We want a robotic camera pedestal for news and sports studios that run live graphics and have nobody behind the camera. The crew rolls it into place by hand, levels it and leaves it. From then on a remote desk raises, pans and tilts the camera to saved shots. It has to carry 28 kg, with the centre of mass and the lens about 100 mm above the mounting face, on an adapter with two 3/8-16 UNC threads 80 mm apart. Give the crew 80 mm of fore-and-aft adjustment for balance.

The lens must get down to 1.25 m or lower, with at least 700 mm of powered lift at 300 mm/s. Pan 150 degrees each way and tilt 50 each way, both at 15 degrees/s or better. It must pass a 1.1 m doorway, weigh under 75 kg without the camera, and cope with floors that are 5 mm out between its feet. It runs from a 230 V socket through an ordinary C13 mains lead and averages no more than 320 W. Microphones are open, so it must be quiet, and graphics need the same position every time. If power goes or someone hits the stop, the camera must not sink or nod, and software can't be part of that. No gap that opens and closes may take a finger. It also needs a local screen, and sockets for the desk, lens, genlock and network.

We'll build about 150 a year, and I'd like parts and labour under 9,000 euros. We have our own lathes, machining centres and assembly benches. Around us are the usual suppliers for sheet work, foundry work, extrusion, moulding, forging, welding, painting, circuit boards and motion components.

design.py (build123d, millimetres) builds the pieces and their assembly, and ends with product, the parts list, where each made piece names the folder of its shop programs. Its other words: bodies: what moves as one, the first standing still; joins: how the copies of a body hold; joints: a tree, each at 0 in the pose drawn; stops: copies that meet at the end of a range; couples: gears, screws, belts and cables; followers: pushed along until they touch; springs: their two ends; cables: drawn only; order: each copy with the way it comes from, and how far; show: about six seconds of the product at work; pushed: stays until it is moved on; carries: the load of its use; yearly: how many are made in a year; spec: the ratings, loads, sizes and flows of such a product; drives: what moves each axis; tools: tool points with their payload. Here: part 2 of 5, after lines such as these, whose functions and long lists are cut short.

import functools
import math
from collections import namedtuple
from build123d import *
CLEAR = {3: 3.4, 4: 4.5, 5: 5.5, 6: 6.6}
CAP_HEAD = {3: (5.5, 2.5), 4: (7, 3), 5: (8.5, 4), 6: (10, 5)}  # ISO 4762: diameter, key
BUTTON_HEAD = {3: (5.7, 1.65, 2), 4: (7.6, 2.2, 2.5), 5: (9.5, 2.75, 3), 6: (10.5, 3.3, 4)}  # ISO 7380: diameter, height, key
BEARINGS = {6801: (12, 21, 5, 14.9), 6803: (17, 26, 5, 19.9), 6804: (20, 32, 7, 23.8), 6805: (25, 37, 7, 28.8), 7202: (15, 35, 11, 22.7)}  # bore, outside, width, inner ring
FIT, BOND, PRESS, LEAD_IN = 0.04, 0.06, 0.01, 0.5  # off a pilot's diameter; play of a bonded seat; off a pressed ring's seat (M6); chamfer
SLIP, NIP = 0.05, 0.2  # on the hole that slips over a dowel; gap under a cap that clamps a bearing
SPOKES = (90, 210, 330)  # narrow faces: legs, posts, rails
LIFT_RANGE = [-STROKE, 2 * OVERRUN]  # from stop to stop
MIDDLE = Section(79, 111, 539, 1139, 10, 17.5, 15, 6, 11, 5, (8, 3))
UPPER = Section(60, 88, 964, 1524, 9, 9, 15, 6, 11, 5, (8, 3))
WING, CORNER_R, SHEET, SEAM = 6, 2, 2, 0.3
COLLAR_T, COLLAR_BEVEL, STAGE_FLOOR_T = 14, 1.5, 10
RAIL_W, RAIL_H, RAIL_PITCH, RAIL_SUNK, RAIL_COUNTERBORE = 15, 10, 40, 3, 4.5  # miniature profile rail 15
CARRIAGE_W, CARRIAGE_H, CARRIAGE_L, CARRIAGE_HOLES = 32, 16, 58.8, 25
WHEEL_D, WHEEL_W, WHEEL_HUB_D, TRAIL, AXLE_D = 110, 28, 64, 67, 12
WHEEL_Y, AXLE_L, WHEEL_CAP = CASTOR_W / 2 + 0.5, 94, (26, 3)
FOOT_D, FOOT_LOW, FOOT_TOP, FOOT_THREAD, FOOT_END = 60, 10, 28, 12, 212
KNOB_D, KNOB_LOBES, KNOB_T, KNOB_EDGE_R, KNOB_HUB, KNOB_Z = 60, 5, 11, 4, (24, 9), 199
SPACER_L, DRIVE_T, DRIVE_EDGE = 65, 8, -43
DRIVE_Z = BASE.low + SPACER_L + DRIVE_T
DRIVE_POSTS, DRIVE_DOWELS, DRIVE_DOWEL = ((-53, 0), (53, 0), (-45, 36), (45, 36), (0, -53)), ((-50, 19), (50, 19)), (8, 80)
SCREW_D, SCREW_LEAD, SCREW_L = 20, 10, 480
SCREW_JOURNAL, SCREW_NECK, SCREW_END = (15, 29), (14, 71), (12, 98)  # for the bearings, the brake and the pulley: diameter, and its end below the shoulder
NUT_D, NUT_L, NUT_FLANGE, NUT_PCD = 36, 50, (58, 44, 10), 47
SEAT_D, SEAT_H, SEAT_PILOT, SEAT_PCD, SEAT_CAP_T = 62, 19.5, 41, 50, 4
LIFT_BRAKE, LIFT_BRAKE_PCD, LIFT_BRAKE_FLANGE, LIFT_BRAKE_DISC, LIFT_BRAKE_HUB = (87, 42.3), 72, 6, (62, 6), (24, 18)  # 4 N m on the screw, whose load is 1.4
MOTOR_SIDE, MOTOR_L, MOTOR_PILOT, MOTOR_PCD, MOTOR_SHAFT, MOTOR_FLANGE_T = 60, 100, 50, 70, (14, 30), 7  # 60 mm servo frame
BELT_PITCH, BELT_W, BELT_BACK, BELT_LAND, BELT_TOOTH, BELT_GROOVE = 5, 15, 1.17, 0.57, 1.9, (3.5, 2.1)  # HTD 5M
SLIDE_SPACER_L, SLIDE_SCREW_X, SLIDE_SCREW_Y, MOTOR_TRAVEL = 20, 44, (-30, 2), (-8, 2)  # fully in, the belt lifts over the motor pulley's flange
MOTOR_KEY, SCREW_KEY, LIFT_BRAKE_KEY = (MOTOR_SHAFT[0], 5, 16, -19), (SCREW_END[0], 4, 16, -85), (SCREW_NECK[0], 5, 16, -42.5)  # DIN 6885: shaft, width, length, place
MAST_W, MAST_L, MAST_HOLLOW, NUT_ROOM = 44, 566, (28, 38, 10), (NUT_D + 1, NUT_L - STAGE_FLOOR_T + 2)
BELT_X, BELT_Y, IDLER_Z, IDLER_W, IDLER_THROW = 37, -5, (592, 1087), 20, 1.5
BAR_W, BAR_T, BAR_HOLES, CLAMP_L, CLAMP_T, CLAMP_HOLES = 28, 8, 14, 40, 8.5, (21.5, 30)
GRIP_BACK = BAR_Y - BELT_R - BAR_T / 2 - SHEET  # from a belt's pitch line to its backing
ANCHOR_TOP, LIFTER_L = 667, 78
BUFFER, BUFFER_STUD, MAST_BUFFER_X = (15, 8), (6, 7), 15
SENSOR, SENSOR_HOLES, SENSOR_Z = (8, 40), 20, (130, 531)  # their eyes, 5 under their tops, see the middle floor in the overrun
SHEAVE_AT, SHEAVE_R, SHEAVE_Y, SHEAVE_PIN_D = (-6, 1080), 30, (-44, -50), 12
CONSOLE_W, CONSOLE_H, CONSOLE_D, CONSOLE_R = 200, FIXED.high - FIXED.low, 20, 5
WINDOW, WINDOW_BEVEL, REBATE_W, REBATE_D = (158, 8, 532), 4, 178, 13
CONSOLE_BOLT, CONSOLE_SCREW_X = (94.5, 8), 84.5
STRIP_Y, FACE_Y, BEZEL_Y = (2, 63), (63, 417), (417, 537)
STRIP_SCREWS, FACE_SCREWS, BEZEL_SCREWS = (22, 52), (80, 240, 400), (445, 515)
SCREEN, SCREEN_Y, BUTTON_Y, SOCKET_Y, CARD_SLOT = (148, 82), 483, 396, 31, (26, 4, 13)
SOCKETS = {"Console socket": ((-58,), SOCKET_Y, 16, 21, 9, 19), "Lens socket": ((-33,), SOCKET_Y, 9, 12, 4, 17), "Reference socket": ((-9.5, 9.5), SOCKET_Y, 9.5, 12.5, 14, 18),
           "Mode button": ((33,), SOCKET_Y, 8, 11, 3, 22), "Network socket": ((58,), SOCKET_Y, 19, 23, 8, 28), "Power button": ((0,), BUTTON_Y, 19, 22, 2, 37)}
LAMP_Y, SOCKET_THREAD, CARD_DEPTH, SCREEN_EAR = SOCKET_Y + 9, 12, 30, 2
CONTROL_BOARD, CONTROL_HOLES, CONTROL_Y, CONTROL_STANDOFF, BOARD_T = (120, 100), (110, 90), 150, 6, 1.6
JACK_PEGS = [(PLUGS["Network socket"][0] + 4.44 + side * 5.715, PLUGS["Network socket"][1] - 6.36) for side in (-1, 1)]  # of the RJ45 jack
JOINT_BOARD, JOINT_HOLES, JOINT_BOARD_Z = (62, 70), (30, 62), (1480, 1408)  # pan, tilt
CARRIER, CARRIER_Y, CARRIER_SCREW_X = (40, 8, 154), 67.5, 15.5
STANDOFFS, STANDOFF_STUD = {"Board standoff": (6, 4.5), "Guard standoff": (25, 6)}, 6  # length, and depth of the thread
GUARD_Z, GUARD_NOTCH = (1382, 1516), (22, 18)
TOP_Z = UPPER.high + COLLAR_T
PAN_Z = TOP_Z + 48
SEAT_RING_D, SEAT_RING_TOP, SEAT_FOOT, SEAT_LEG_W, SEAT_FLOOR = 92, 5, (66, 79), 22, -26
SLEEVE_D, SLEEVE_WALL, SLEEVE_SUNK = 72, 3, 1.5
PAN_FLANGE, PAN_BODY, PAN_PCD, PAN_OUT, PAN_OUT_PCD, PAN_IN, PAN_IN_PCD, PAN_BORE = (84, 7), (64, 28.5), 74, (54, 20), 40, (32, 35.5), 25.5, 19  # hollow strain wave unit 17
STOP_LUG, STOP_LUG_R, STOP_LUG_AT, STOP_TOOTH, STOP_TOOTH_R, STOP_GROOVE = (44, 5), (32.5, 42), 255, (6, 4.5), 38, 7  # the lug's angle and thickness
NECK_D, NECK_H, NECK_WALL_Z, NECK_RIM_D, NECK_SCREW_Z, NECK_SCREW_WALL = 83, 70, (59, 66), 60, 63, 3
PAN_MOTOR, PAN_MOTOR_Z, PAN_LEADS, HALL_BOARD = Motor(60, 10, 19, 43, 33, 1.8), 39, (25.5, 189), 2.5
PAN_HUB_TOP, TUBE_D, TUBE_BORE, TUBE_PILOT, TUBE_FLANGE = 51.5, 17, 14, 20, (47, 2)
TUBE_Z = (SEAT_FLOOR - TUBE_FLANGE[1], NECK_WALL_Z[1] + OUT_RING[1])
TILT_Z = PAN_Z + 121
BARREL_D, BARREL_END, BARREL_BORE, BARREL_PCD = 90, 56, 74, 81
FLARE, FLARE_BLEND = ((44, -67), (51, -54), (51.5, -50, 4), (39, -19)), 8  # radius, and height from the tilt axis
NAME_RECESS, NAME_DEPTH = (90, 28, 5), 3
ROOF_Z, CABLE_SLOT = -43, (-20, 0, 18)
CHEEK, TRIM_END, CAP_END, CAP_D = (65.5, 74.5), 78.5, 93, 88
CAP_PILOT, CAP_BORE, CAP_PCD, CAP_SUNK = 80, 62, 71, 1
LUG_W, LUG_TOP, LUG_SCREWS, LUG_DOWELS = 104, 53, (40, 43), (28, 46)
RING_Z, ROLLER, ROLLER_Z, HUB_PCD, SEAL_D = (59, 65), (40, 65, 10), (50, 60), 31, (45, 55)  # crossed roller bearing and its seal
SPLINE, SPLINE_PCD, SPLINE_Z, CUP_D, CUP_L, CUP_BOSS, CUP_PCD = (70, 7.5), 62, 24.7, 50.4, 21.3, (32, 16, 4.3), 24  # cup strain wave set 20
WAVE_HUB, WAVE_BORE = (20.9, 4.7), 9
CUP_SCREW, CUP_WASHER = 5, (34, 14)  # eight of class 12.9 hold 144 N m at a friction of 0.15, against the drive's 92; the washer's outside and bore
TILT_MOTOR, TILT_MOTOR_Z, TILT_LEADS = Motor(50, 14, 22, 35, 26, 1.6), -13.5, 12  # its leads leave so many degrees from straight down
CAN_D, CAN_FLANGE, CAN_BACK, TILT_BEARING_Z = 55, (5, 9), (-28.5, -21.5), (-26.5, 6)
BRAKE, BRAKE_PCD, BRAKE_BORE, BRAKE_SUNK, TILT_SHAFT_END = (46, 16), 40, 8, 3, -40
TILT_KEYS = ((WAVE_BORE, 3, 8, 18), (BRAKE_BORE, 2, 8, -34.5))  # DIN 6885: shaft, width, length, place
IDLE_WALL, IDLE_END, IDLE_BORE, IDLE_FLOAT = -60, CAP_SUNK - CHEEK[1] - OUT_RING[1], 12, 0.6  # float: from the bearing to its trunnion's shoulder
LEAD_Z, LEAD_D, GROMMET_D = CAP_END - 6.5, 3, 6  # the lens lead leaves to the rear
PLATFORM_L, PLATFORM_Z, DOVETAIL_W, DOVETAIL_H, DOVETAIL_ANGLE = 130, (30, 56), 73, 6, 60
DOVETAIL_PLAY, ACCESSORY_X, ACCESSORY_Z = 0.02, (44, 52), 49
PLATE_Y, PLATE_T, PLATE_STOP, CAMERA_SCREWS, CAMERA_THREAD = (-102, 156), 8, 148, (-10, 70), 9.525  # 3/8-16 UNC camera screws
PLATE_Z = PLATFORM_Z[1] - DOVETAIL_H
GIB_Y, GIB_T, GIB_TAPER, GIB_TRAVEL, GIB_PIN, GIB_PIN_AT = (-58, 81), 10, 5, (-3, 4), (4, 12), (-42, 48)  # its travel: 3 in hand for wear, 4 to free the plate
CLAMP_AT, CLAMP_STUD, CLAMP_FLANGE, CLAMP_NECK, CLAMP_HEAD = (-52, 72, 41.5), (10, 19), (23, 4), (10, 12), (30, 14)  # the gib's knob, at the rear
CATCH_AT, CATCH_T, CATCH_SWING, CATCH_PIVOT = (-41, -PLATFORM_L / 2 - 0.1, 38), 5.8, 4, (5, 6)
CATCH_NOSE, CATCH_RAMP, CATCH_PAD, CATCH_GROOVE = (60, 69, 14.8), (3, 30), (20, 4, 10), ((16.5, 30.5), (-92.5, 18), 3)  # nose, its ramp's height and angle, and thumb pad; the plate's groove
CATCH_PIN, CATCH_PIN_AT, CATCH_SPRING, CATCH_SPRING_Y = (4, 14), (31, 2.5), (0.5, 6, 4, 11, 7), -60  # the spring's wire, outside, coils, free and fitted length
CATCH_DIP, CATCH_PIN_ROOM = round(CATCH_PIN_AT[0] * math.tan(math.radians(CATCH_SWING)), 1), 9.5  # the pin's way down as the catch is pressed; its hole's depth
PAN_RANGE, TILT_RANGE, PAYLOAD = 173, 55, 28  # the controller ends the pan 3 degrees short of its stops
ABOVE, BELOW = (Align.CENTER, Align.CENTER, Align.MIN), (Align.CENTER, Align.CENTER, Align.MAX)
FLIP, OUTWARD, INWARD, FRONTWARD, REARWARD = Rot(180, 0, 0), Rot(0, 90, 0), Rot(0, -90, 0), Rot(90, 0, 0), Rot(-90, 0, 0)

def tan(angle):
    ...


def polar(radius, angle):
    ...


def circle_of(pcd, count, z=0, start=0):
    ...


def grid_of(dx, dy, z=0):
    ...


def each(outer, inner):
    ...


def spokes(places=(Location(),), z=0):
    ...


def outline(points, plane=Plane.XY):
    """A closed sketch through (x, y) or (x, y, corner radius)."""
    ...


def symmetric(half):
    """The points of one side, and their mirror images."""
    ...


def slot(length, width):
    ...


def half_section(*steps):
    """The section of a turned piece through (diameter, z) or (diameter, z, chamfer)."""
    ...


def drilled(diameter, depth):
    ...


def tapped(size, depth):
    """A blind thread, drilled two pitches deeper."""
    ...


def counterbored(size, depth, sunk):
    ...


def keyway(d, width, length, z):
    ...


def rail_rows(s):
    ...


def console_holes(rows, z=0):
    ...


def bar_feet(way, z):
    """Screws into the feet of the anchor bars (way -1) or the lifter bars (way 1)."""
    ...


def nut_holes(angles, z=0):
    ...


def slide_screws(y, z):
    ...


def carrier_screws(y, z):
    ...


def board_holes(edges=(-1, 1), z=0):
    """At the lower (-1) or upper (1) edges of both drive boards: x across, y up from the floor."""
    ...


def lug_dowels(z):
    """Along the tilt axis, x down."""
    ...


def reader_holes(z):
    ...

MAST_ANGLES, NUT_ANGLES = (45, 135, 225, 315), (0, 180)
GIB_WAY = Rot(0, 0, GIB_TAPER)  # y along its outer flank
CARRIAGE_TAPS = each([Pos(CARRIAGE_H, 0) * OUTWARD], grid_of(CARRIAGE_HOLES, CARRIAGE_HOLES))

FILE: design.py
def make_foot_knob():
    hub_d, hub_h = KNOB_HUB
    with BuildPart() as knob:
        with BuildSketch(Plane.XY.offset(hub_h)) as star:
            Circle(KNOB_D / 2)
            with PolarLocations(KNOB_D / 2 + 5, KNOB_LOBES):
                Circle(12, mode=Mode.SUBTRACT)
            fillet(star.vertices(), 6)
        extrude(amount=KNOB_T)
        fillet(knob.edges().group_by(Axis.Z)[0] + knob.edges().group_by(Axis.Z)[-1], KNOB_EDGE_R)
        Cylinder(hub_d / 2, hub_h, align=ABOVE)
        with Locations(FLIP):
            tapped(FOOT_THREAD, FOOT_END - KNOB_Z + 1)
        with Locations(Pos(hub_d / 2, 0, hub_h / 2) * OUTWARD):
            drilled(4, hub_d / 2)
    return knob.part


# ================================================================ lift
def make_drive_plate():
    """The screw's bearings stand on it, and the screw's brake hangs under it."""
    side = [(10, -62, 6), (10, DRIVE_EDGE, 5), (52, DRIVE_EDGE, 4), (52, -16, 5), (62, -8, 6), (62, 24, 6), (52, 46, 8)]
    with BuildPart() as plate:
        extrude(outline([*side, *[(-x, y, r) for x, y, r in side[::-1]]]), DRIVE_T)
        with Locations((0, 0, DRIVE_T)):
            drilled(SEAT_PILOT, DRIVE_T)
        with Locations(*[(x, y, DRIVE_T) for x, y in DRIVE_POSTS]):
            drilled(CLEAR[6], DRIVE_T)
        with Locations(*[(x, y, DRIVE_T) for x, y in DRIVE_DOWELS]):
            drilled(DRIVE_DOWEL[0] + SLIP, DRIVE_T)
        with Locations(*circle_of(SEAT_PCD, 4, DRIVE_T)):
            drilled(5, DRIVE_T)
        with Locations(*each([FLIP], circle_of(LIFT_BRAKE_PCD, 3, 0, 90))):
            drilled(4, DRIVE_T)
        with Locations(*each(bar_feet(-1, 0), [FLIP])):
            counterbored(4, DRIVE_T, 4.2)
    return plate.part


def make_motor_slide():
    """It slides on its four screws, which a key reaches from the base's open sides, to tighten the drive belt."""
    half = MOTOR_SIDE / 2
    side = [(52, -40, 6), (52, 17, 6), (half, 17, 5), (half, half, 3)]
    with BuildPart() as plate:
        with BuildSketch():
            add(outline([*side, *[(-x, y, r) for x, y, r in side[::-1]]]))
            Circle((MOTOR_PILOT + SLIP) / 2, mode=Mode.SUBTRACT)
            with Locations(*slide_screws(-sum(MOTOR_TRAVEL) / 2, 0)):
                SlotCenterToCenter(MOTOR_TRAVEL[1] - MOTOR_TRAVEL[0], CLEAR[5], rotation=90, mode=Mode.SUBTRACT)
        extrude(amount=DRIVE_T)
        with Locations(*circle_of(MOTOR_PCD, 4, DRIVE_T, 45)):
            drilled(5, DRIVE_T)
    return plate.part


def make_bearing_seat():
    """The cap clamps the outer rings of its matched pair, and the lock nut their inner rings."""
    _, outside, width, _ = BEARINGS[7202]
    floor, top, pilot = SEAT_H - 2 * width, SEAT_H - NIP, SEAT_PILOT - FIT
    with BuildPart() as seat:
        revolve(half_section((outside - 4, floor - 4), (pilot, floor - 4, LEAD_IN), (pilot, 0), (SEAT_D, 0, LEAD_IN), (SEAT_D, top, LEAD_IN),
                             (outside, top, LEAD_IN), (outside, floor), (outside - 4, floor)), Axis.Z)
        with Locations(*circle_of(SEAT_PCD, 4, top)):
            drilled(CLEAR[5], top)
    return seat.part


def make_bearing_cap():
    with BuildPart() as cap:
        with BuildSketch():
            Circle(SEAT_D / 2)
            Circle(BEARINGS[7202][1] / 2 - 2.5, mode=Mode.SUBTRACT)
            with PolarLocations(SEAT_PCD / 2, 4):
                Circle(CLEAR[5] / 2, mode=Mode.SUBTRACT)
        extrude(amount=SEAT_CAP_T)
    return cap.part


def mast_section():
    with BuildSketch() as section:
        RectangleRounded(MAST_W, MAST_W, 3)
        RectangleRounded(*MAST_HOLLOW, mode=Mode.SUBTRACT)
    return section.sketch


def stage_buffers(floor_z):
    """Heights of the buffers that a stage's floor meets at the ends of its stroke."""
    return floor_z - STAGE_FLOOR_T + LIFT_RANGE[0] - BUFFER[0] / 2 - 0.2, floor_z + LIFT_RANGE[1] + BUFFER[0] / 2 + 0.2


def make_mast():
    """It stands on the ball nut, round the screw, and carries the idlers and the cable sheave."""
    half, down = MAST_W / 2, Pos(0, 0, -MIDDLE.low)
    with BuildPart() as mast:
        extrude(mast_section(), MAST_L)
        with Locations(FLIP):
            drilled(*NUT_ROOM)
        with Locations((0, 0, NUT_ROOM[1])):  # the drill's point
            Cone(NUT_ROOM[0] / 2, 0, NUT_ROOM[0] / 2 / tan(59), align=ABOVE, mode=Mode.SUBTRACT)
        with Locations(*each(nut_holes(MAST_ANGLES), [FLIP])):
            tapped(6, 12)
        with Locations(*[down * Pos(half, BELT_Y + IDLER_THROW, z) * OUTWARD for z in IDLER_Z]):
            drilled(6, MAST_W)
        with Locations(down * Pos(SHEAVE_AT[0], half, SHEAVE_AT[1]) * REARWARD):
            counterbored(6, MAST_W, (MAST_W + MAST_HOLLOW[1]) / 2)
        with Locations(*[down * Pos(MAST_BUFFER_X, half, z) * REARWARD for z in stage_buffers(UPPER.low)]):
            tapped(BUFFER_STUD[0], BUFFER_STUD[1] + 2)
    return mast.part


def idler_pin_blank():
    collar, end = BELT_X - (IDLER_W + MAST_W) / 2, BELT_X + (IDLER_W - MAST_W) / 2 + 0.2
    with BuildPart() as pin:
        revolve(half_section((0, 0), (18, 0, LEAD_IN), (18, collar), (12 - FIT, collar), (12 - FIT, end, 0.3), (0, end)), Axis.Z)
    return pin.part


def make_idler_pin():
    """An eccentric: turned by its flats it tightens the belt, and its screw locks it at 7 N m."""
    with BuildPart() as pin:
        add(idler_pin_blank())
        with Locations((-10, 0), (10, 0)):
            Box(4, 18, 12, mode=Mode.SUBTRACT)
        with Locations(Pos(0, IDLER_THROW) * FLIP):
            drilled(6.4, 30)
    return pin.part


def belt_bar(length):
    """An upright flat bar with a belt clamp at its top."""
    with BuildPart() as bar:
        Box(BAR_W, BAR_T, length, align=ABOVE)
        with Locations(*[Pos(side * BAR_HOLES / 2, 0) * FLIP for side in (-1, 1)]):
            tapped(4, 13.5)
        with Locations(*each([Pos(0, -BAR_T / 2, length - CLAMP_L / 2) * FRONTWARD], grid_of(*CLAMP_HOLES))):
            drilled(CLEAR[3], BAR_T)
    return bar.part


def make_lifter_bar():
    return belt_bar(LIFTER_L)


def make_anchor_bar():
    """It ties one run of a belt to the base, and carries the middle stage's buffers and limit switches."""
    with BuildPart() as bar:
        add(belt_bar(ANCHOR_TOP - DRIVE_Z))
        with Locations(*[Pos(0, -BAR_T / 2, z - DRIVE_Z) * FRONTWARD for z in stage_buffers(MIDDLE.low)]):
            drilled(BUFFER_STUD[0], BAR_T)
        with Locations(*[Pos(-BAR_W / 2, 0, z + k * SENSOR_HOLES / 2 - DRIVE_Z) * INWARD for z in SENSOR_Z for k in (-1, 1)]):
            tapped(3, 6)
    return bar.part


def make_belt_clamp():
    with BuildPart() as clamp:
        Box(BAR_W, CLAMP_L, CLAMP_T, align=BELOW)
        with GridLocations(0, BELT_PITCH, 1, CLAMP_L // BELT_PITCH):  # grooves for HTD 5M teeth
            Box(BAR_W, *BELT_GROOVE, align=BELOW, mode=Mode.SUBTRACT)
        with Locations(*grid_of(*CLAMP_HOLES)):
            drilled(3, CLAMP_T)
    return clamp.part


def make_belt_backing():
    """The clamp is drawn down on its rims, and shuts the belt's teeth in."""
    rim = GRIP_BACK + BELT_LAND
    with BuildPart() as channel:
        with Locations((0, 0, SHEET)):
            Box(BAR_W, CLAMP_L, SHEET + rim, align=BELOW)
        Box(BELT_W + 1, CLAMP_L, rim, align=BELOW, mode=Mode.SUBTRACT)
        with Locations(*grid_of(*CLAMP_HOLES, SHEET)):
            drilled(CLEAR[3], SHEET + rim)
    return channel.part


def make_cable_sheave():
    """The head's two cables run over it as the belts do, so their length never changes."""
    first, second = [-y - MAST_W / 2 for y in SHEAVE_Y]
    rim, bore = 2 * SHEAVE_R + 6, SHEAVE_PIN_D + 0.2
    grooves = [p for z, w in ((first, 5.2), (second, 4.2)) for p in ((rim, z - w / 2), (2 * SHEAVE_R - w, z - w / 2), (2 * SHEAVE_R - w, z + w / 2), (rim, z + w / 2))]
    with BuildPart() as sheave:
        revolve(half_section((bore, 0.3), (20, 0.3), (20, first - 4.2), (rim, first - 4.2), *grooves, (rim, second + 3.7), (bore, second + 3.7)), Axis.Z)
    return sheave.part


def make_sheave_pin():
    length = -SHEAVE_Y[1] - MAST_W / 2 + 4
    with BuildPart() as pin:
        revolve(half_section((0, 0), (SHEAVE_PIN_D, 0, LEAD_IN), (SHEAVE_PIN_D, length), (18, length), (18, length + 2, LEAD_IN), (0, length + 2)), Axis.Z)
        with Locations(FLIP):
            tapped(6, 15)
    return pin.part


# ================================================================ console
def make_console_frame():
    width, low, high = WINDOW
    with BuildPart() as frame:
        Box(CONSOLE_W, CONSOLE_H, CONSOLE_D, align=(Align.CENTER, Align.MIN, Align.MIN))
        fillet(frame.edges().filter_by(Axis.Y).group_by(Axis.Z)[-1], CONSOLE_R)
        with BuildSketch():
            with Locations((0, (low + high) / 2)):
                RectangleRounded(width, high - low, 7)
        extrude(amount=CONSOLE_D, mode=Mode.SUBTRACT)
        chamfer(frame.faces().sort_by(Axis.Z)[-1].inner_wires()[0].edges(), WINDOW_BEVEL)
        Box(REBATE_W, CONSOLE_H, REBATE_D, align=(Align.CENTER, Align.MIN, Align.MIN), mode=Mode.SUBTRACT)
        with Locations(*each(console_holes(STRIP_SCREWS + FACE_SCREWS + BEZEL_SCREWS, REBATE_D), [FLIP])):
            tapped(3, 4.8)
        with Locations(*[Pos(side * CONSOLE_BOLT[0], y, CONSOLE_BOLT[1]) * way for side in (-1, 1) for y, way in ((0, FRONTWARD), (CONSOLE_H, REARWARD))]):
            tapped(5, 15)
    return frame.part


def make_console_side():
    with BuildPart() as bar:
        Box(BAR_T, BAR_W, CONSOLE_H, align=ABOVE)
        with Locations(Pos(0, 0, CONSOLE_H), FLIP):
            tapped(4, 10)
    return bar.part


def console_blank(span, rows):
    with BuildSketch() as blank:
        with Locations((0, sum(span) / 2)):
            Rectangle(REBATE_W - 1, span[1] - span[0] - SEAM)
        with Locations(*console_holes(rows)):
            Circle(CLEAR[3] / 2, mode=Mode.SUBTRACT)
        for xs, y, thread, *_ in SOCKETS.values():
            if span[0] < y < span[1]:
                with Locations(*[(x, y) for x in xs]):
                    Circle(thread / 2 + 0.1, mode=Mode.SUBTRACT)
    return blank.sketch


def make_connector_plate():
    with BuildPart() as sheet:
        with BuildSketch():
            add(console_blank(STRIP_Y, STRIP_SCREWS))
            with Locations((0, CARD_SLOT[2])):
                Rectangle(*CARD_SLOT[:2], mode=Mode.SUBTRACT)
            with Locations((0, LAMP_Y)):
                Circle(1.55, mode=Mode.SUBTRACT)
        extrude(amount=SHEET)
    return sheet.part


def make_console_panel():
    with BuildPart() as sheet:
        extrude(console_blank(FACE_Y, FACE_SCREWS), SHEET)
    return sheet.part


def make_screen_bezel():
    with BuildPart() as sheet:
        with BuildSketch():
            add(console_blank(BEZEL_Y, BEZEL_SCREWS))
            with Locations((0, SCREEN_Y)):
                RectangleRounded(*SCREEN, 2, mode=Mode.SUBTRACT)
        extrude(amount=SHEET)
    return sheet.part


def make_controller_board():
    with BuildPart() as board:
        with BuildSketch():
            Rectangle(*CONTROL_BOARD)
            with GridLocations(*CONTROL_HOLES, 2, 2):
                Circle(1.6, mode=Mode.SUBTRACT)
            with Locations(*JACK_PEGS):
                Circle(3.25 / 2, mode=Mode.SUBTRACT)
        extrude(amount=BOARD_T)
    return board.part


def make_joint_board():
    with BuildPart() as board:
        with BuildSketch():
            Rectangle(*JOINT_BOARD)
            with GridLocations(*JOINT_HOLES, 2, 2):
                Circle(1.6, mode=Mode.SUBTRACT)
        extrude(amount=BOARD_T)
    return board.part


def make_board_carrier():
    """It hangs under the top plate, so the head comes off with its boards after two plugs are pulled."""
    width, thick, length = CARRIER
    with BuildPart() as bar:
        Box(width, thick, length, align=BELOW)
        with Locations(*carrier_screws(0, 0)):
            tapped(4, 8)
        with Locations(*each([Pos(0, 0, -UPPER.high) * FRONTWARD], board_holes(z=thick / 2))):
            drilled(3, thick)
    return bar.part


def make_board_guard():
    """It keeps the boards' leads from the mast, which rises past them."""
    low, high = GUARD_Z
    with BuildPart() as sheet:
        with BuildSketch():
            with Locations((0, (low + high) / 2)):
                RectangleRounded(JOINT_BOARD[0], high - low, 4)
            with Locations((0, high)):
                RectangleRounded(GUARD_NOTCH[0], 2 * GUARD_NOTCH[1], 4, mode=Mode.SUBTRACT)
            with Locations(*board_holes([1])):
                Circle(CLEAR[3] / 2, mode=Mode.SUBTRACT)
        extrude(amount=SHEET)
    return sheet.part


# ================================================================ pan joint
def head_seat_blank():
    inner, outer = [2 * r for r in SEAT_FOOT]
    foot, out, room = TOP_Z - PAN_Z, -PAN_OUT[1], PAN_FLANGE[0] + 1
    shelf = -PAN_FLANGE[1] - STOP_LUG[1] - 0.5
    with BuildPart() as seat:
        revolve(half_section((TUBE_PILOT, SEAT_FLOOR, 0.3), (84, SEAT_FLOOR), (inner, foot + 13), (inner, foot), (outer, foot), (outer, foot + 19), (SEAT_RING_D + 6, -8), (SEAT_RING_D, -8),
                             (SEAT_RING_D, SEAT_RING_TOP, 1), (room, SEAT_RING_TOP), (room, shelf), (PAN_BODY[0] + 2, shelf), (PAN_BODY[0] + 2, out + 0.7),
                             (PAN_OUT[0] + FIT, out + 0.7), (PAN_OUT[0] + FIT, out), (26, out), (26, out - 1.5), (TUBE_PILOT, out - 1.5)), Axis.Z)
    return seat.part


def stop_groove():
    """The lug's tooth meets its ends."""
    reach = PAN_RANGE - math.degrees((STOP_GROOVE - STOP_TOOTH[0]) / 2 / STOP_TOOTH_R)
    with BuildSketch(Plane.XY.offset(-PAN_FLANGE[1] - STOP_LUG[1] - STOP_TOOTH[1] - 0.5)) as groove:
        with BuildLine() as path:
            CenterArc((0, 0), STOP_TOOTH_R, STOP_LUG_AT - reach, 2 * reach)
        SlotArc(path.edge(), STOP_GROOVE)
    return groove.sketch


def make_head_seat():
    """A bell cut away to three feet; the pan reducer's output is screwed to its floor."""
    foot = TOP_Z - PAN_Z
    with BuildPart() as seat:
        add(head_seat_blank())
        with BuildSketch(Plane.XY.offset(foot)) as plan:
            Circle(SEAT_RING_D / 2 + 0.2)
            with PolarLocations(SEAT_FOOT[1] / 2 + 15, 3, SPOKES[0]):
                Rectangle(SEAT_FOOT[1] - 20, SEAT_LEG_W)
            fillet([v for v in plan.vertices() if math.hypot(v.X, v.Y) < SEAT_RING_D / 2 + 1 and abs(v.Y) > 1], 7)
        extrude(amount=SEAT_RING_TOP - foot, mode=Mode.INTERSECT)
        extrude(stop_groove(), STOP_TOOTH[1] + 1, dir=(0, 0, 1), mode=Mode.SUBTRACT)
        with Locations(*spokes([Pos(sum(SEAT_FOOT) / 2, 0, foot) * FLIP])):
            tapped(6, 10)
        with Locations(*circle_of(PAN_OUT_PCD, 12, -PAN_OUT[1])):
            drilled(CLEAR[3], 8)
    return seat.part


def make_stop_lug():
    """Two of the reducer's screws hold it under the flange; it bears the drive's 54 N m."""
    (angle, thick), (inner, outer), (d, height) = STOP_LUG, STOP_LUG_R, STOP_TOOTH
    with BuildPart() as lug:
        with BuildSketch() as plan:
            Circle(outer)
            Circle(inner, mode=Mode.SUBTRACT)
            Polygon((0, 0), polar(2 * outer, -angle / 2), polar(2 * outer, angle / 2), align=None, mode=Mode.INTERSECT)
            fillet(plan.vertices().filter_by(lambda v: abs(v.Y) > 1), 2)
        extrude(amount=-thick)
        with Locations((STOP_TOOTH_R, 0, -thick)):
            Cylinder(d / 2, height, align=BELOW)
        with Locations(*[Pos(*polar(PAN_PCD / 2, a), -thick) * FLIP for a in (-15, 15)]):
            counterbored(3, thick, 3)
    return lug.part


def make_seat_sleeve():
    with BuildPart() as sleeve:
        with BuildSketch():
            Circle(SLEEVE_D / 2)
            Circle(SLEEVE_D / 2 - SLEEVE_WALL, mode=Mode.SUBTRACT)
        extrude(amount=PAN_Z + SEAT_FLOOR - TOP_Z + SLEEVE_SUNK - 0.2)
    return sleeve.part


def make_cable_tube():
    """It lines the spinning bore, and holds the pan output's encoder ring still: screwed to the seat below, in a bearing of the neck above."""
    (low, top), pilot, journal = TUBE_Z, TUBE_PILOT - FIT, TUBE_D - 0.02
    step, shoulder = SEAT_FLOOR + 4, NECK_WALL_Z[1] - BEARINGS[6803][2] - 0.2
    with BuildPart() as tube:
        revolve(half_section((TUBE_BORE, low, LEAD_IN), (TUBE_FLANGE[0], low), (TUBE_FLANGE[0], SEAT_FLOOR), (pilot, SEAT_FLOOR), (pilot, step, 0.3), (PAN_BORE - 1, step),
                             (PAN_BORE - 1, shoulder), (journal, shoulder), (journal, top, 0.3), (TUBE_BORE, top, LEAD_IN)), Axis.Z)
        with Locations(*circle_of(PAN_OUT_PCD, 12, SEAT_FLOOR)):
            drilled(CLEAR[3], TUBE_FLANGE[1])
    return tube.part


def make_pan_neck():
    stator, shoulder = PAN_MOTOR.outside + BOND, PAN_MOTOR_Z + PAN_MOTOR.stack
    (low, high), (_, outside, width, _) = NECK_WALL_Z, BEARINGS[6803]
    with BuildPart() as neck:
        revolve(half_section((NECK_D, 0, LEAD_IN), (NECK_D, NECK_H, LEAD_IN), (NECK_RIM_D, NECK_H), (NECK_RIM_D, high),
                             (outside - PRESS, high, 0.3), (outside - PRESS, high - width), (outside - 3, high - width), (outside - 3, low),
                             (PAN_MOTOR.outside - 2, low), (PAN_MOTOR.outside - 2, shoulder), (stator, shoulder), (stator, PAN_BODY[1] + 1.5, LEAD_IN),
                             (PAN_BODY[0] + FIT, PAN_BODY[1] + 1.5), (PAN_BODY[0] + FIT, 0, LEAD_IN)), Axis.Z)
        with Locations(*each(circle_of(PAN_PCD, 12), [FLIP])):
            tapped(3, 6.5)
        with Locations(*reader_holes(high)):
            drilled(3, high - low)
        with Locations((*polar(*PAN_LEADS), high)):  # the motor's leads
            drilled(7, high - low)
        with Locations(*each(circle_of(NECK_D, 6, NECK_SCREW_Z), [OUTWARD])):
            tapped(4, 8.5)
    return neck.part


def make_pan_hub():
    """The rotor is bonded on it, and it is screwed to the reducer's input."""
    pilot, end = PAN_IN[0] + FIT, PAN_IN[1]
    seat, shoulder = PAN_MOTOR.bore - BOND, PAN_MOTOR_Z - 2
    with BuildPart() as hub:
        revolve(half_section((PAN_BORE, end), (pilot, end), (pilot, end - 3, 0.3), (37, end - 3), (37, shoulder), (seat, shoulder), (seat, PAN_HUB_TOP, 0.3), (PAN_BORE, PAN_HUB_TOP)), Axis.Z)
        with Locations(*circle_of(PAN_IN_PCD, 6, PAN_HUB_TOP)):
            drilled(CLEAR[3], PAN_HUB_TOP - end)
    return hub.part


# ================================================================ tilt joint
@functools.cache
def housing_skin():
    """The barrel, blended into the flare that sits on the neck."""
    with BuildPart() as skin:
        revolve(outline([(0, FLARE[0][1]), *FLARE, (0, FLARE[-1][1])], Plane.XZ), Axis.Z)
        Cylinder(BARREL_D / 2, 3 * BARREL_END, rotation=(0, 90, 0))
        fillet([e for e in skin.edges() if e.geom_type not in (GeomType.LINE, GeomType.CIRCLE)], FLARE_BLEND)
        Box(2 * BARREL_END, 2 * BARREL_D, 2 * BARREL_D, mode=Mode.INTERSECT)
    return skin.part


def make_tilt_housing():
    neck_top, screw_z = PAN_Z + NECK_H - TILT_Z, PAN_Z + NECK_SCREW_Z - TILT_Z
    with BuildPart() as housing:
        add(housing_skin())
        with BuildSketch(Plane.XZ.offset(BARREL_D / 2 - NAME_DEPTH)):
            RectangleRounded(*NAME_RECESS)
        extrude(amount=NAME_DEPTH + 1, mode=Mode.SUBTRACT)
        Cylinder(BARREL_BORE / 2, 2 * BARREL_END, rotation=(0, 90, 0), mode=Mode.SUBTRACT)
        with Locations((0, 0, neck_top)):
            drilled(NECK_D + FIT, 20)
        with Locations((0, 0, ROOF_Z)):
            drilled(NECK_RIM_D, 20)
        with BuildSketch(Plane.XY.offset(ROOF_Z)):
            SlotCenterPoint(((CABLE_SLOT[0] + CABLE_SLOT[1]) / 2, 0), (CABLE_SLOT[0], 0), CABLE_SLOT[2])
        extrude(amount=10, mode=Mode.SUBTRACT)
        with Locations(*each([OUTWARD], circle_of(BARREL_PCD, 12, BARREL_END, 15)), *each([INWARD], circle_of(BARREL_PCD, 6, BARREL_END, 30))):
            tapped(3, 8)
        with Locations(*each(circle_of(NECK_D + 24, 6, screw_z), [OUTWARD])):
            counterbored(4, 13, 12 - NECK_SCREW_WALL)
    return housing.part


def make_gear_case():
    """It holds the circular spline and the crossed roller bearing in line."""
    pilot, mouth_z, seat = BARREL_BORE - FIT, SPLINE_Z - 4.5, ROLLER_Z[0]
    with BuildPart() as case:
        revolve(half_section((pilot, mouth_z, LEAD_IN), (pilot, BARREL_END), (BARREL_D, BARREL_END), (BARREL_D, RING_Z[0]), (ROLLER[1] + 0.02, RING_Z[0], LEAD_IN), (ROLLER[1] + 0.02, seat),
                             (CUP_D + 4, seat), (CUP_D + 4, SPLINE_Z), (SPLINE[0] + 0.02, SPLINE_Z), (SPLINE[0] + 0.02, mouth_z, 0.3)), Axis.Z)
        with Locations(*each(circle_of(SPLINE_PCD, 12, SPLINE_Z, 15), [FLIP])):
            tapped(3, 7)
        with Locations(*circle_of(BARREL_PCD, 12, RING_Z[0], 15)):
            drilled(CLEAR[3], RING_Z[0] - BARREL_END)
    return case.part


def make_bearing_ring():
    """It centres on the crossed roller bearing, and clamps the halves of its outer ring without reaching the gear case."""
    low, high, seat = RING_Z[0] + NIP, RING_Z[1], ROLLER[1] + 0.02
    with BuildPart() as ring:
        revolve(half_section((SEAL_D[1], ROLLER_Z[1]), (seat, ROLLER_Z[1]), (seat, low), (BARREL_D, low), (BARREL_D, high, LEAD_IN), (SEAL_D[1], high, LEAD_IN)), Axis.Z)
        with Locations(*circle_of(BARREL_PCD, 12, high, 15)):
            counterbored(3, high - low, 3.2)
    return ring.part


def make_output_hub():
    cup, seat, end = SPLINE_Z + CUP_L, ROLLER_Z[0], ROLLER_Z[1] - 0.1
    journal, pilot = ROLLER[0] - 0.02, CUP_BOSS[1] - FIT
    with BuildPart() as hub:
        revolve(half_section((0, cup - 3), (pilot, cup - 3, LEAD_IN), (pilot, cup), (CUP_BOSS[0], cup), (CUP_BOSS[0], cup + 0.6), (47, cup + 0.6), (47, seat), (journal, seat), (journal, end, LEAD_IN),
                             (pilot, end), (pilot, end + 4, LEAD_IN), (0, end + 4)), Axis.Z)
        with Locations(*circle_of(CUP_PCD, 8, end)):
            drilled(CUP_SCREW, end - cup)
        with Locations(*circle_of(HUB_PCD, 8, end, 22.5)):
            drilled(4, end - cup)
    return hub.part


def make_cup_washer():
    outside, bore = CUP_WASHER
    with BuildPart() as washer:
        with BuildSketch():
            Circle(outside / 2)
            Circle(bore / 2, mode=Mode.SUBTRACT)
            with PolarLocations(CUP_PCD / 2, 8):
                Circle(CLEAR[CUP_SCREW] / 2, mode=Mode.SUBTRACT)
        extrude(amount=SHEET)
    return washer.part


def make_motor_plate():
    """It centres on the circular spline, and carries the rotor's front bearing."""
    _, outside, width, _ = BEARINGS[6801]
    face, low, rim, spigot = SPLINE_Z - SPLINE[1], TILT_BEARING_Z[1], BARREL_BORE - 0.6, TILT_MOTOR.outside
    with BuildPart() as plate:
        revolve(half_section((outside - PRESS, low, 0.3), (spigot, low, LEAD_IN), (spigot, CAN_FLANGE[1]), (rim, CAN_FLANGE[1], LEAD_IN), (rim, face + 2.5), (SPLINE[0] + 0.02, face + 2.5, 0.3), (SPLINE[0] + 0.02, face),
                             (CUP_D + 2, face), (CUP_D + 2, low + width + 1), (outside - 3, low + width + 1), (outside - 3, low + width), (outside - PRESS, low + width)), Axis.Z)
        with Locations(*circle_of(SPLINE_PCD, 12, face, 15)):
            drilled(CLEAR[3], face - CAN_FLANGE[1])
    return plate.part


def make_motor_can():
    _, outside, _, _ = BEARINGS[6801]
    stator, (back, floor), (low, high) = TILT_MOTOR.outside + BOND, CAN_BACK, CAN_FLANGE
    with BuildPart() as can:
        revolve(half_section((outside - 3, back), (CAN_D, back, LEAD_IN), (CAN_D, low), (SPLINE[0], low, LEAD_IN), (SPLINE[0], high), (stator, high, LEAD_IN), (stator, TILT_MOTOR_Z),
                             (stator - 1.8, TILT_MOTOR_Z), (stator - 1.8, floor), (outside - PRESS, floor, 0.3), (outside - PRESS, TILT_BEARING_Z[0]), (outside - 3, TILT_BEARING_Z[0])), Axis.Z)
        with Locations(*circle_of(SPLINE_PCD, 12, high, 15)):
            drilled(CLEAR[3], high - low)
        with Locations(*circle_of(BRAKE_PCD, 3, floor, 180)):
            drilled(3, floor - back)
        with Locations(Rot(0, 0, TILT_LEADS) * Pos(CAN_D / 2, 0, (floor + TILT_MOTOR_Z) / 2) * OUTWARD):
            drilled(6, 5)
    return can.part


def tilt_shaft_blank():
    bore, _, width, ring = BEARINGS[6801]
    (rear, front), hub = TILT_BEARING_Z, SPLINE_Z - SPLINE[1] - WAVE_HUB[1]
    low, high = TILT_MOTOR_Z - 2, TILT_MOTOR_Z + TILT_MOTOR.stack + 2
    tail, journal, rotor, nose = BRAKE_BORE - FIT, bore - 0.01, TILT_MOTOR.bore - BOND, WAVE_BORE - 0.02
    with BuildPart() as shaft:
        revolve(half_section((0, TILT_SHAFT_END), (tail, TILT_SHAFT_END, LEAD_IN), (tail, rear - 1), (journal, rear - 1, 0.3), (journal, rear + width), (ring, rear + width), (ring, low), (rotor, low, LEAD_IN),
                             (rotor, high), (29, high), (29, high + 1.5), (ring, high + 1.5), (ring, front), (journal, front), (journal, hub, 0.3), (nose, hub), (nose, SPLINE_Z - 0.6, 0.3), (0, SPLINE_Z - 0.6)), Axis.Z)
        with Locations((0, 0, SPLINE_Z - 0.6)):
            tapped(3, 6.5)
    return shaft.part


def make_tilt_shaft():
    with BuildPart() as shaft:
        add(tilt_shaft_blank())
        for key in TILT_KEYS:
            keyway(*key)
    return shaft.part


def make_idle_flange():
    """It closes the barrel, and is the idle cheek's trunnion; the bearing floats on it."""
    bore, _, width, ring = BEARINGS[6804]
    pilot, face, seat = BARREL_BORE - FIT, -RING_Z[1], -CHEEK[1] + CAP_SUNK + width
    with BuildPart() as flange:
        revolve(half_section((IDLE_BORE, IDLE_END, LEAD_IN), (TUBE_D - 0.02, IDLE_END, 0.3), (TUBE_D - 0.02, seat - width), (bore - 0.02, seat - width, LEAD_IN), (bore - 0.02, seat + IDLE_FLOAT), (ring, seat + IDLE_FLOAT), (ring, face),
                             (BARREL_D, face, LEAD_IN), (BARREL_D, -BARREL_END), (pilot, -BARREL_END), (pilot, -BARREL_END + 4, LEAD_IN), (pilot - 5, -BARREL_END + 4),
                             (pilot - 5, IDLE_WALL), (IDLE_BORE, IDLE_WALL, 1)), Axis.Z)
        with Locations(*each(circle_of(BARREL_PCD, 6, face, 30), [FLIP])):
            counterbored(3, -face - BARREL_END, 3.2)
    return flange.part


def cheek():
    """A disc with a lug for the platform; z out along the tilt axis, x down."""
    inside, outside = CHEEK
    x, y = polar(BARREL_D / 2, 80)
    with BuildPart() as plate:
        with BuildSketch(Plane.XY.offset(inside)) as shape:
            with BuildLine():
                Polyline((x, y), (-PLATFORM_Z[0] - 6, LUG_W / 2), (-LUG_TOP, LUG_W / 2), (-LUG_TOP, -LUG_W / 2), (-PLATFORM_Z[0] - 6, -LUG_W / 2), (x, -y))
                ThreePointArc((x, -y), (BARREL_D / 2, 0), (x, y))
            make_face()
            fillet(shape.vertices().group_by(Axis.X)[0], 7)
        extrude(amount=outside - inside)
        with Locations((0, 0, outside)):
            drilled(CAP_PILOT + 0.1, CAP_SUNK)
        with Locations(*[(-LUG_SCREWS[1], side * LUG_SCREWS[0], outside) for side in (-1, 1)]):
            counterbored(5, outside - inside, 5)
        with Locations(*circle_of(CAP_PCD, 4, outside, 45)):
            drilled(3, outside - inside)
    return plate.part


def make_drive_cheek():
    with BuildPart() as plate:
        add(cheek())
        with Locations((0, 0, ROLLER_Z[1])):  # the boss clamps the bearing's inner ring, and the seal runs on it
            Cylinder(SEAL_D[0] / 2, CHEEK[0] - ROLLER_Z[1], align=ABOVE)
        with Locations((0, 0, CHEEK[1])):
            drilled(CUP_BOSS[1], CHEEK[1] - ROLLER_Z[1])
        with Locations(*circle_of(HUB_PCD, 8, CHEEK[1], 22.5)):
            drilled(CLEAR[4], CHEEK[1] - ROLLER_Z[1])
        with Locations(*lug_dowels(CHEEK[1])):
            drilled(6, CHEEK[1] - CHEEK[0])
    return plate.part


def make_idle_cheek():
    _, outside, width, _ = BEARINGS[6804]
    with BuildPart() as plate:
        add(cheek())
        with Locations((0, 0, CHEEK[1])):
            drilled(outside - PRESS, CAP_SUNK + width)
            drilled(outside - 3, CHEEK[1] - CHEEK[0])
        with Locations(*each([Rot(0, 0, -90)], reader_holes(CHEEK[1]))):
            drilled(3, CHEEK[1] - CHEEK[0])
    return plate.part


def make_trim_ring():
    with BuildPart() as ring:
        revolve(half_section((CAP_PILOT + 0.2, CHEEK[1]), (BARREL_D, CHEEK[1]), (BARREL_D, TRIM_END, LEAD_IN), (CAP_PILOT + 0.2, TRIM_END)), Axis.Z)
    return ring.part


def make_drive_cap():
    foot = CHEEK[1] - CAP_SUNK
    with BuildPart() as cap:
        revolve(half_section((0, CAP_END - 2), (CAP_BORE, CAP_END - 2), (CAP_BORE, foot), (CAP_PILOT, foot, 0.3), (CAP_PILOT, TRIM_END), (CAP_D, TRIM_END), (CAP_D, CAP_END, 2), (0, CAP_END)), Axis.Z)
        with Locations(*circle_of(CAP_PCD, 4, CAP_END, 45)):
            counterbored(3, CAP_END - foot, 6)
    return cap.part


def make_idle_cap():
    with BuildPart() as cap:
        add(make_drive_cap())
        with Locations(Pos(0, -CAP_D / 2, LEAD_Z) * FRONTWARD):
            drilled(GROMMET_D, (CAP_D - CAP_BORE) / 2 + 1)
    return cap.part


def dovetail(play=0):
    half = DOVETAIL_W / 2 + play
    side = [(half, PLATE_Z), (half - PLATE_T / tan(DOVETAIL_ANGLE), PLATE_Z + PLATE_T)]
    return outline([*side, *[(-x, z) for x, z in side[::-1]]], Plane.XZ)


def gib_back(y, play=0):
    """The foot of the gib's outer flank."""
    return -DOVETAIL_W / 2 - GIB_T - y * tan(GIB_TAPER) - play, y


def wedge(front, back, play=0):
    """It lies against the plate's left flank, and leans as that does."""
    lean = Vector(DOVETAIL_H / tan(DOVETAIL_ANGLE), 0, DOVETAIL_H)
    with BuildPart() as block:
        extrude(outline([(-DOVETAIL_W / 2, front), (-DOVETAIL_W / 2, back), gib_back(back, play), gib_back(front, play)], Plane.XY.offset(PLATE_Z)), lean.length, dir=lean.normalized())
    return block.part


def catch_pin(y=0, z=0):
    """Where the catch's pin enters the platform's front."""
    return Pos(CATCH_AT[0] + CATCH_PIN_AT[0], y - PLATFORM_L / 2, CATCH_AT[2] + CATCH_PIN_AT[1] + z)

def make_platform():
    (low, high), end = PLATFORM_Z, PLATFORM_L / 2
    with BuildPart() as block:
        with BuildSketch(Plane.XY.offset(low)) as plan:
            Rectangle(2 * CHEEK[0], PLATFORM_L)
            chamfer(plan.vertices(), 3)
        extrude(amount=high - low)
        Cylinder(BARREL_D / 2 + 1, 2 * CHEEK[0], rotation=(0, 90, 0), mode=Mode.SUBTRACT)
        extrude(dovetail(DOVETAIL_PLAY), end, both=True, mode=Mode.SUBTRACT)
        add(wedge(-end, end, DOVETAIL_PLAY), mode=Mode.SUBTRACT)
        with Locations(*[Pos(side * CHEEK[0], k * LUG_SCREWS[0], LUG_SCREWS[1]) * Rot(0, 90 * side, 0) for side in (-1, 1) for k in (-1, 1)]):
            tapped(5, 13.5)
        with Locations(*each([OUTWARD], lug_dowels(CHEEK[0]))):
            drilled(6.05, 10)
        with Locations(Pos(CLAMP_AT[0], end, CLAMP_AT[2]) * REARWARD):
            tapped(CLAMP_STUD[0], 16)
        with Locations((*GIB_PIN_AT, PLATE_Z)):
            drilled(GIB_PIN[0], GIB_PIN[1] - 4)
        with Locations(*[Pos(x, -end, z) * FRONTWARD for x, z in (CATCH_AT[::2], *[(x, ACCESSORY_Z) for x in ACCESSORY_X])]):
            tapped(4, 9.5)
        with Locations(catch_pin(z=-CATCH_DIP / 2) * FRONTWARD):  # its rim ends the catch's swing both ways
            drilled(CATCH_PIN[0] + CATCH_DIP, CATCH_PIN_ROOM)
        with Locations(catch_pin(CATCH_SPRING_Y + end, -CATCH_PIN[0] / 2 - CATCH_SPRING[4]) * FLIP):
            drilled(CATCH_SPRING[1] + 0.5, high - low)
    return block.part


def catch_groove():
    xs, ys, _ = CATCH_GROOVE
    with BuildSketch(Plane.XY.offset(PLATE_Z)) as groove:
        with Locations((sum(xs) / 2, sum(ys) / 2)):
            RectangleRounded(xs[1] - xs[0], ys[1] - ys[0], 2.5)
    return groove.sketch


def make_camera_plate():
    """It slides in from the rear, over the catch, and comes out only while that is pressed."""
    front, back = PLATE_Y
    with BuildPart() as plate:
        extrude(Pos(0, front) * dovetail(), back - front, dir=(0, 1, 0))
        for width, depth in ((10, PLATE_T), (17, 4)):
            with BuildSketch(Plane.XY.offset(PLATE_Z)):
                with Locations((0, sum(CAMERA_SCREWS) / 2)):
                    SlotCenterToCenter(CAMERA_SCREWS[1] - CAMERA_SCREWS[0] + 40, width, rotation=90)
            extrude(amount=depth, mode=Mode.SUBTRACT)
        extrude(catch_groove(), CATCH_GROOVE[2], mode=Mode.SUBTRACT)
        with Locations((0, PLATE_STOP, PLATE_Z + PLATE_T)):
            drilled(5, PLATE_T)
    return plate.part


def make_gib():
    """Driven forward, it wedges the plate onto the floor and the right flank of its way, over the way's whole length."""
    tight, free = GIB_TRAVEL
    groove = CLAMP_AT[2] + CLAMP_FLANGE[0] / 2 + 0.3 - PLATE_Z
    with BuildPart() as gib:
        add(wedge(*GIB_Y))
        with Locations((CLAMP_AT[0], CLAMP_AT[1], PLATE_Z)):  # for the knob's flange
            Box(DOVETAIL_W, CLAMP_FLANGE[1] + 0.1, groove, align=(Align.CENTER, Align.MIN, Align.MIN), mode=Mode.SUBTRACT)
        extrude(Pos(*GIB_PIN_AT, PLATE_Z) * GIB_WAY * Pos(0, -(tight + free) / 2) * slot(free - tight + GIB_PIN[0], GIB_PIN[0] + 0.2), DOVETAIL_H, mode=Mode.SUBTRACT)
    return gib.part


def make_clamp_knob():
    """Its head is knurled. Its flange drives the gib at one side only, so its stud is stout against bending."""
    (thread, length), (flange, thick), (neck, reach), (head, grip) = CLAMP_STUD, CLAMP_FLANGE, CLAMP_NECK, CLAMP_HEAD
    under, relief = thick + reach, thread - 1.5
    with BuildPart() as knob:
        revolve(half_section((0, -length), (thread, -length, 0.6), (thread, -2), (relief, -2), (relief, 0), (flange, 0), (flange, thick), (neck, thick), (neck, under),
                             (head, under), (head, under + grip, 1), (0, under + grip)), Axis.Z)
    return knob.part


def make_catch_lever():
    """From its pivot; the plate rides over its nose's ramp, and a thumb on its pad lets the plate go."""
    (left, right, top), (rise, angle), (length, width, proud) = CATCH_NOSE, CATCH_RAMP, CATCH_PAD
    with BuildPart() as lever:
        extrude(outline([(-6, -7, 6), (6, -7, 3), (10, -4.5, 3.2), (14, -7, 3), (72, -7, 6), (72, 3, 5), (right, 8, 4), (right, top, 1), (left, top, 1), (left, 6, 3.2), (-6, 6, 4)]), CATCH_T)
        extrude(outline([(top - rise, 0), (top, 0), (top, rise / tan(angle))], Plane.YZ.offset(left)), right - left, dir=(1, 0, 0), mode=Mode.SUBTRACT)
        with BuildSketch(Plane.XY.offset(CATCH_T)):
            with Locations((left - 5, width / 2 - 6.5)):
                SlotOverall(length, width)
        extrude(amount=proud)
        with Locations((0, 0, CATCH_T)):
            drilled(CATCH_PIVOT[0] + SLIP, CATCH_T)
        with Locations((*CATCH_PIN_AT, CATCH_T)):
            drilled(CATCH_PIN[0], CATCH_T)
    return lever.part


def make_catch_spring():
    wire, outside, _, _, fitted = CATCH_SPRING
    with BuildPart() as spring:
        with BuildSketch():
            Circle(outside / 2)
            Circle(outside / 2 - wire, mode=Mode.SUBTRACT)
        extrude(amount=fitted)
    return spring.part


# ================================================================ bought: fasteners and bearings
def turned(*steps):
    with BuildPart() as piece:
        revolve(half_section(*steps), Axis.Z)
    return piece.part


def make_ring(outside, bore, low, high):
    return turned((bore, low), (outside, low), (outside, high), (bore, high))


def hex_prism(flats, low, high, mode=Mode.ADD):
    with BuildSketch(Plane.XY.offset(low)) as shape:
        RegularPolygon(flats / 2, 6, major_radius=False)
    extrude(shape.sketch, high - low, mode=mode)


@functools.cache
def make_screw(standard, size, length):
    """ISO 4762 cap screw, ISO 7380 button head or ISO 4026 set screw."""
    shank = (0, -length), (size, -length, 0.1 * size), (size, 0)
    if standard == "ISO4762":
        (d, key), top = CAP_HEAD[size], size
        head = (d, 0), (d, top, 0.08 * size)
    elif standard == "ISO7380":
        d, top, key = BUTTON_HEAD[size]
        head = (d, 0), (d, 0.15 * top), (0.91 * d, 0.4 * top), (0.7 * d, 0.78 * top), (1.25 * key, top)
    else:
        head, top, key = (), 0, size / 2
    with BuildPart() as screw:
        add(turned(*shank, *head, (0, top)))
        hex_prism(key, top - 0.6 * (top or size), top, Mode.SUBTRACT)
    return screw.part


def make_nut(bore, flats, height):
    with BuildPart() as nut:
        hex_prism(flats, 0, height)
        Hole(bore / 2)
    return nut.part


def make_shoulder_screw():
    d, length = CATCH_PIVOT
    with BuildPart() as screw:
        add(turned((0, -8), (4, -8, 0.4), (4, -2), (3, -2), (3, 0), (d, 0), (d, length), (9, length), (9, length + 4, 0.4), (0, length + 4)))
        hex_prism(2.5, length + 1.5, length + 4, Mode.SUBTRACT)
    return screw.part


def make_dowel(d=6, length=16):
    return turned((0, 0), (d, 0, d / 10), (d, length, d / 10), (0, length))


def make_key(width, length):
    """DIN 6885 A, lying along z with its back toward +x."""
    with BuildPart() as key:
        extrude(Plane.YZ * slot(length, width), width)
    return key.part


def make_inner_ring(number):
    bore, _, width, ring = BEARINGS[number]
    return make_ring(ring, bore, 0, width)


def make_outer_ring(number):
    _, outside, width, ring = BEARINGS[number]
    return turned((ring + 0.4, 0), (outside, 0, 0.3), (outside, width, 0.3), (ring + 0.4, width))


def make_circlip():
    """DIN 471, 25 x 1.2."""
    with BuildPart() as clip:
        with BuildSketch():
            with Locations((0, 0.6)):
                Circle(14.35)
            with Locations((0, -13)):
                RectangleRounded(12.2, 5, 1)
            Circle(23.9 / 2, mode=Mode.SUBTRACT)
            Rectangle(4.2, 20, align=(Align.CENTER, Align.MAX), mode=Mode.SUBTRACT)
            with Locations((-4.1, -13.5), (4.1, -13.5)):
                Circle(1, mode=Mode.SUBTRACT)
        extrude(amount=1.2)
    return clip.part


def make_standoff(name):
    length, depth = STANDOFFS[name]
    with BuildPart() as standoff:
        hex_prism(5.5, 0, length)
        Cylinder(1.5, STANDOFF_STUD, align=BELOW)
        with Locations((0, 0, length)):
            drilled(3, depth)
    return standoff.part


def make_bonded_standoff():
    return turned((0, 0), (14, 0), (14, 1), (6, 1), (6, CONTROL_STANDOFF), (3, CONTROL_STANDOFF), (3, 0.8), (0, 0.8))


def make_camera_screw():
    with BuildPart() as screw:
        add(turned((0, -10), (CAMERA_THREAD, -10, 1), (CAMERA_THREAD, 0), (16, 0), (16, 3.5, 0.5), (0, 3.5)))
        with Locations((0, 0, 3.5)):
            Box(16, 2, 3, mode=Mode.SUBTRACT)
    return screw.part


# ================================================================ bought: dolly and lift
def make_wheel_centre():
    inside, outside, hub = WHEEL_Y + 1, WHEEL_Y + WHEEL_W, AXLE_L / 2 - 0.3
    return turned((AXLE_D, WHEEL_Y), (20, WHEEL_Y), (20, inside), (WHEEL_HUB_D, inside), (WHEEL_HUB_D, outside - 1, 1), (50, outside - 1), (44, outside - 5), (34, outside - 5),
                  (31, outside - 2), (WHEEL_CAP[0] + 1, outside - 2), (WHEEL_CAP[0] + 1, hub), (AXLE_D, hub))


def make_wheel_tread():
    low, high = WHEEL_Y + 1, WHEEL_Y + WHEEL_W
    with BuildPart() as tread:
        revolve(outline([(WHEEL_HUB_D / 2, low, 0.5), (WHEEL_D / 2, low, 8), (WHEEL_D / 2, high, 8), (WHEEL_HUB_D / 2, high, 0.5)], Plane.XZ), Axis.Z)
    return tread.part


def make_levelling_foot():
    with BuildPart() as foot:
        add(turned((0, FOOT_LOW), (FOOT_D, FOOT_LOW, 1), (FOOT_D, FOOT_LOW + 7, 1.5), (24, FOOT_TOP - 5), (FOOT_THREAD, FOOT_TOP - 5), (FOOT_THREAD, FOOT_END, 1), (0, FOOT_END)))
        hex_prism(17, FOOT_TOP - 5, FOOT_TOP)
    return foot.part


def rail_section(play):
    side, waist = RAIL_W / 2 + play, RAIL_W / 2 - 1.2 + play
    return outline(symmetric([(0, side), (4.5, side), (5.8, waist), (6.8, waist), (8, side), (RAIL_H - 0.5 + play, side), (RAIL_H + play, side - 0.5)]))


def make_rail(s):
    """It stands along z, with its seat on x = 0."""
    with BuildPart() as rail:
        extrude(rail_section(0), s.high - s.low, dir=(0, 0, 1))
        with Locations(*[Pos(RAIL_H, 0, z - s.low) * OUTWARD for z in rail_rows(s)]):
            counterbored(3, RAIL_H, RAIL_COUNTERBORE)
    return rail.part


def make_carriage():
    with BuildPart() as carriage:
        with Locations((CARRIAGE_H - 6, 0)):
            Box(12, CARRIAGE_W, 43.4)
            Box(11.4, CARRIAGE_W - 1, CARRIAGE_L)
        extrude(rail_section(0.05), CARRIAGE_L, both=True, mode=Mode.SUBTRACT)
        with Locations(*CARRIAGE_TAPS):
            drilled(3, 4)
    return carriage.part


def make_ball_screw():
    (journal, first), (neck, second), (end, third) = SCREW_JOURNAL, SCREW_NECK, SCREW_END
    with BuildPart() as screw:
        add(turned((0, -third), (end, -third, LEAD_IN), (end, -second), (neck, -second, 0.3), (neck, -first), (journal, -first, 0.3), (journal, 0), (SCREW_D, 0), (SCREW_D, SCREW_L, 1), (0, SCREW_L)))
        keyway(*SCREW_KEY)
        keyway(*LIFT_BRAKE_KEY)
    return screw.part


def make_ball_nut():
    d, flats, thick = NUT_FLANGE
    with BuildPart() as nut:
        Cylinder(d / 2, thick, align=BELOW)
        Box(d, flats, thick, align=BELOW, mode=Mode.INTERSECT)
        Cylinder(NUT_D / 2, NUT_L - thick, align=ABOVE)
        Hole(SCREW_D / 2)
        with Locations(*nut_holes(MAST_ANGLES + NUT_ANGLES)):
            drilled(CLEAR[6], thick)
    return nut.part


def make_lock_nut():
    """KM2, M15 x 1."""
    with BuildPart() as nut:
        add(turned((15, -5), (25, -5), (25, -2), (20.4, 0), (15, 0)))
        with PolarLocations(12.5, 4):
            Box(4, 4, 10, mode=Mode.SUBTRACT)
    return nut.part


def make_lift_brake():
    """Its flange lies on z = 0; the disc turns between flange and armature, inside three sleeves."""
    (d, length), low, high, bore = LIFT_BRAKE, LIFT_BRAKE_FLANGE, LIFT_BRAKE_FLANGE + LIFT_BRAKE_DISC[1], LIFT_BRAKE_HUB[0] + 1
    with BuildPart() as brake:
        add(make_ring(d, bore, 0, low))
        with Locations(*circle_of(LIFT_BRAKE_PCD, 3, low, 90)):
            Cylinder(4, high - low, align=ABOVE)
        add(turned((bore, high), (d, high), (d, length, 0.9), (bore, length)))
        with Locations(*circle_of(LIFT_BRAKE_PCD, 3, length, 90)):
            drilled(4.3, length)
    return brake.part
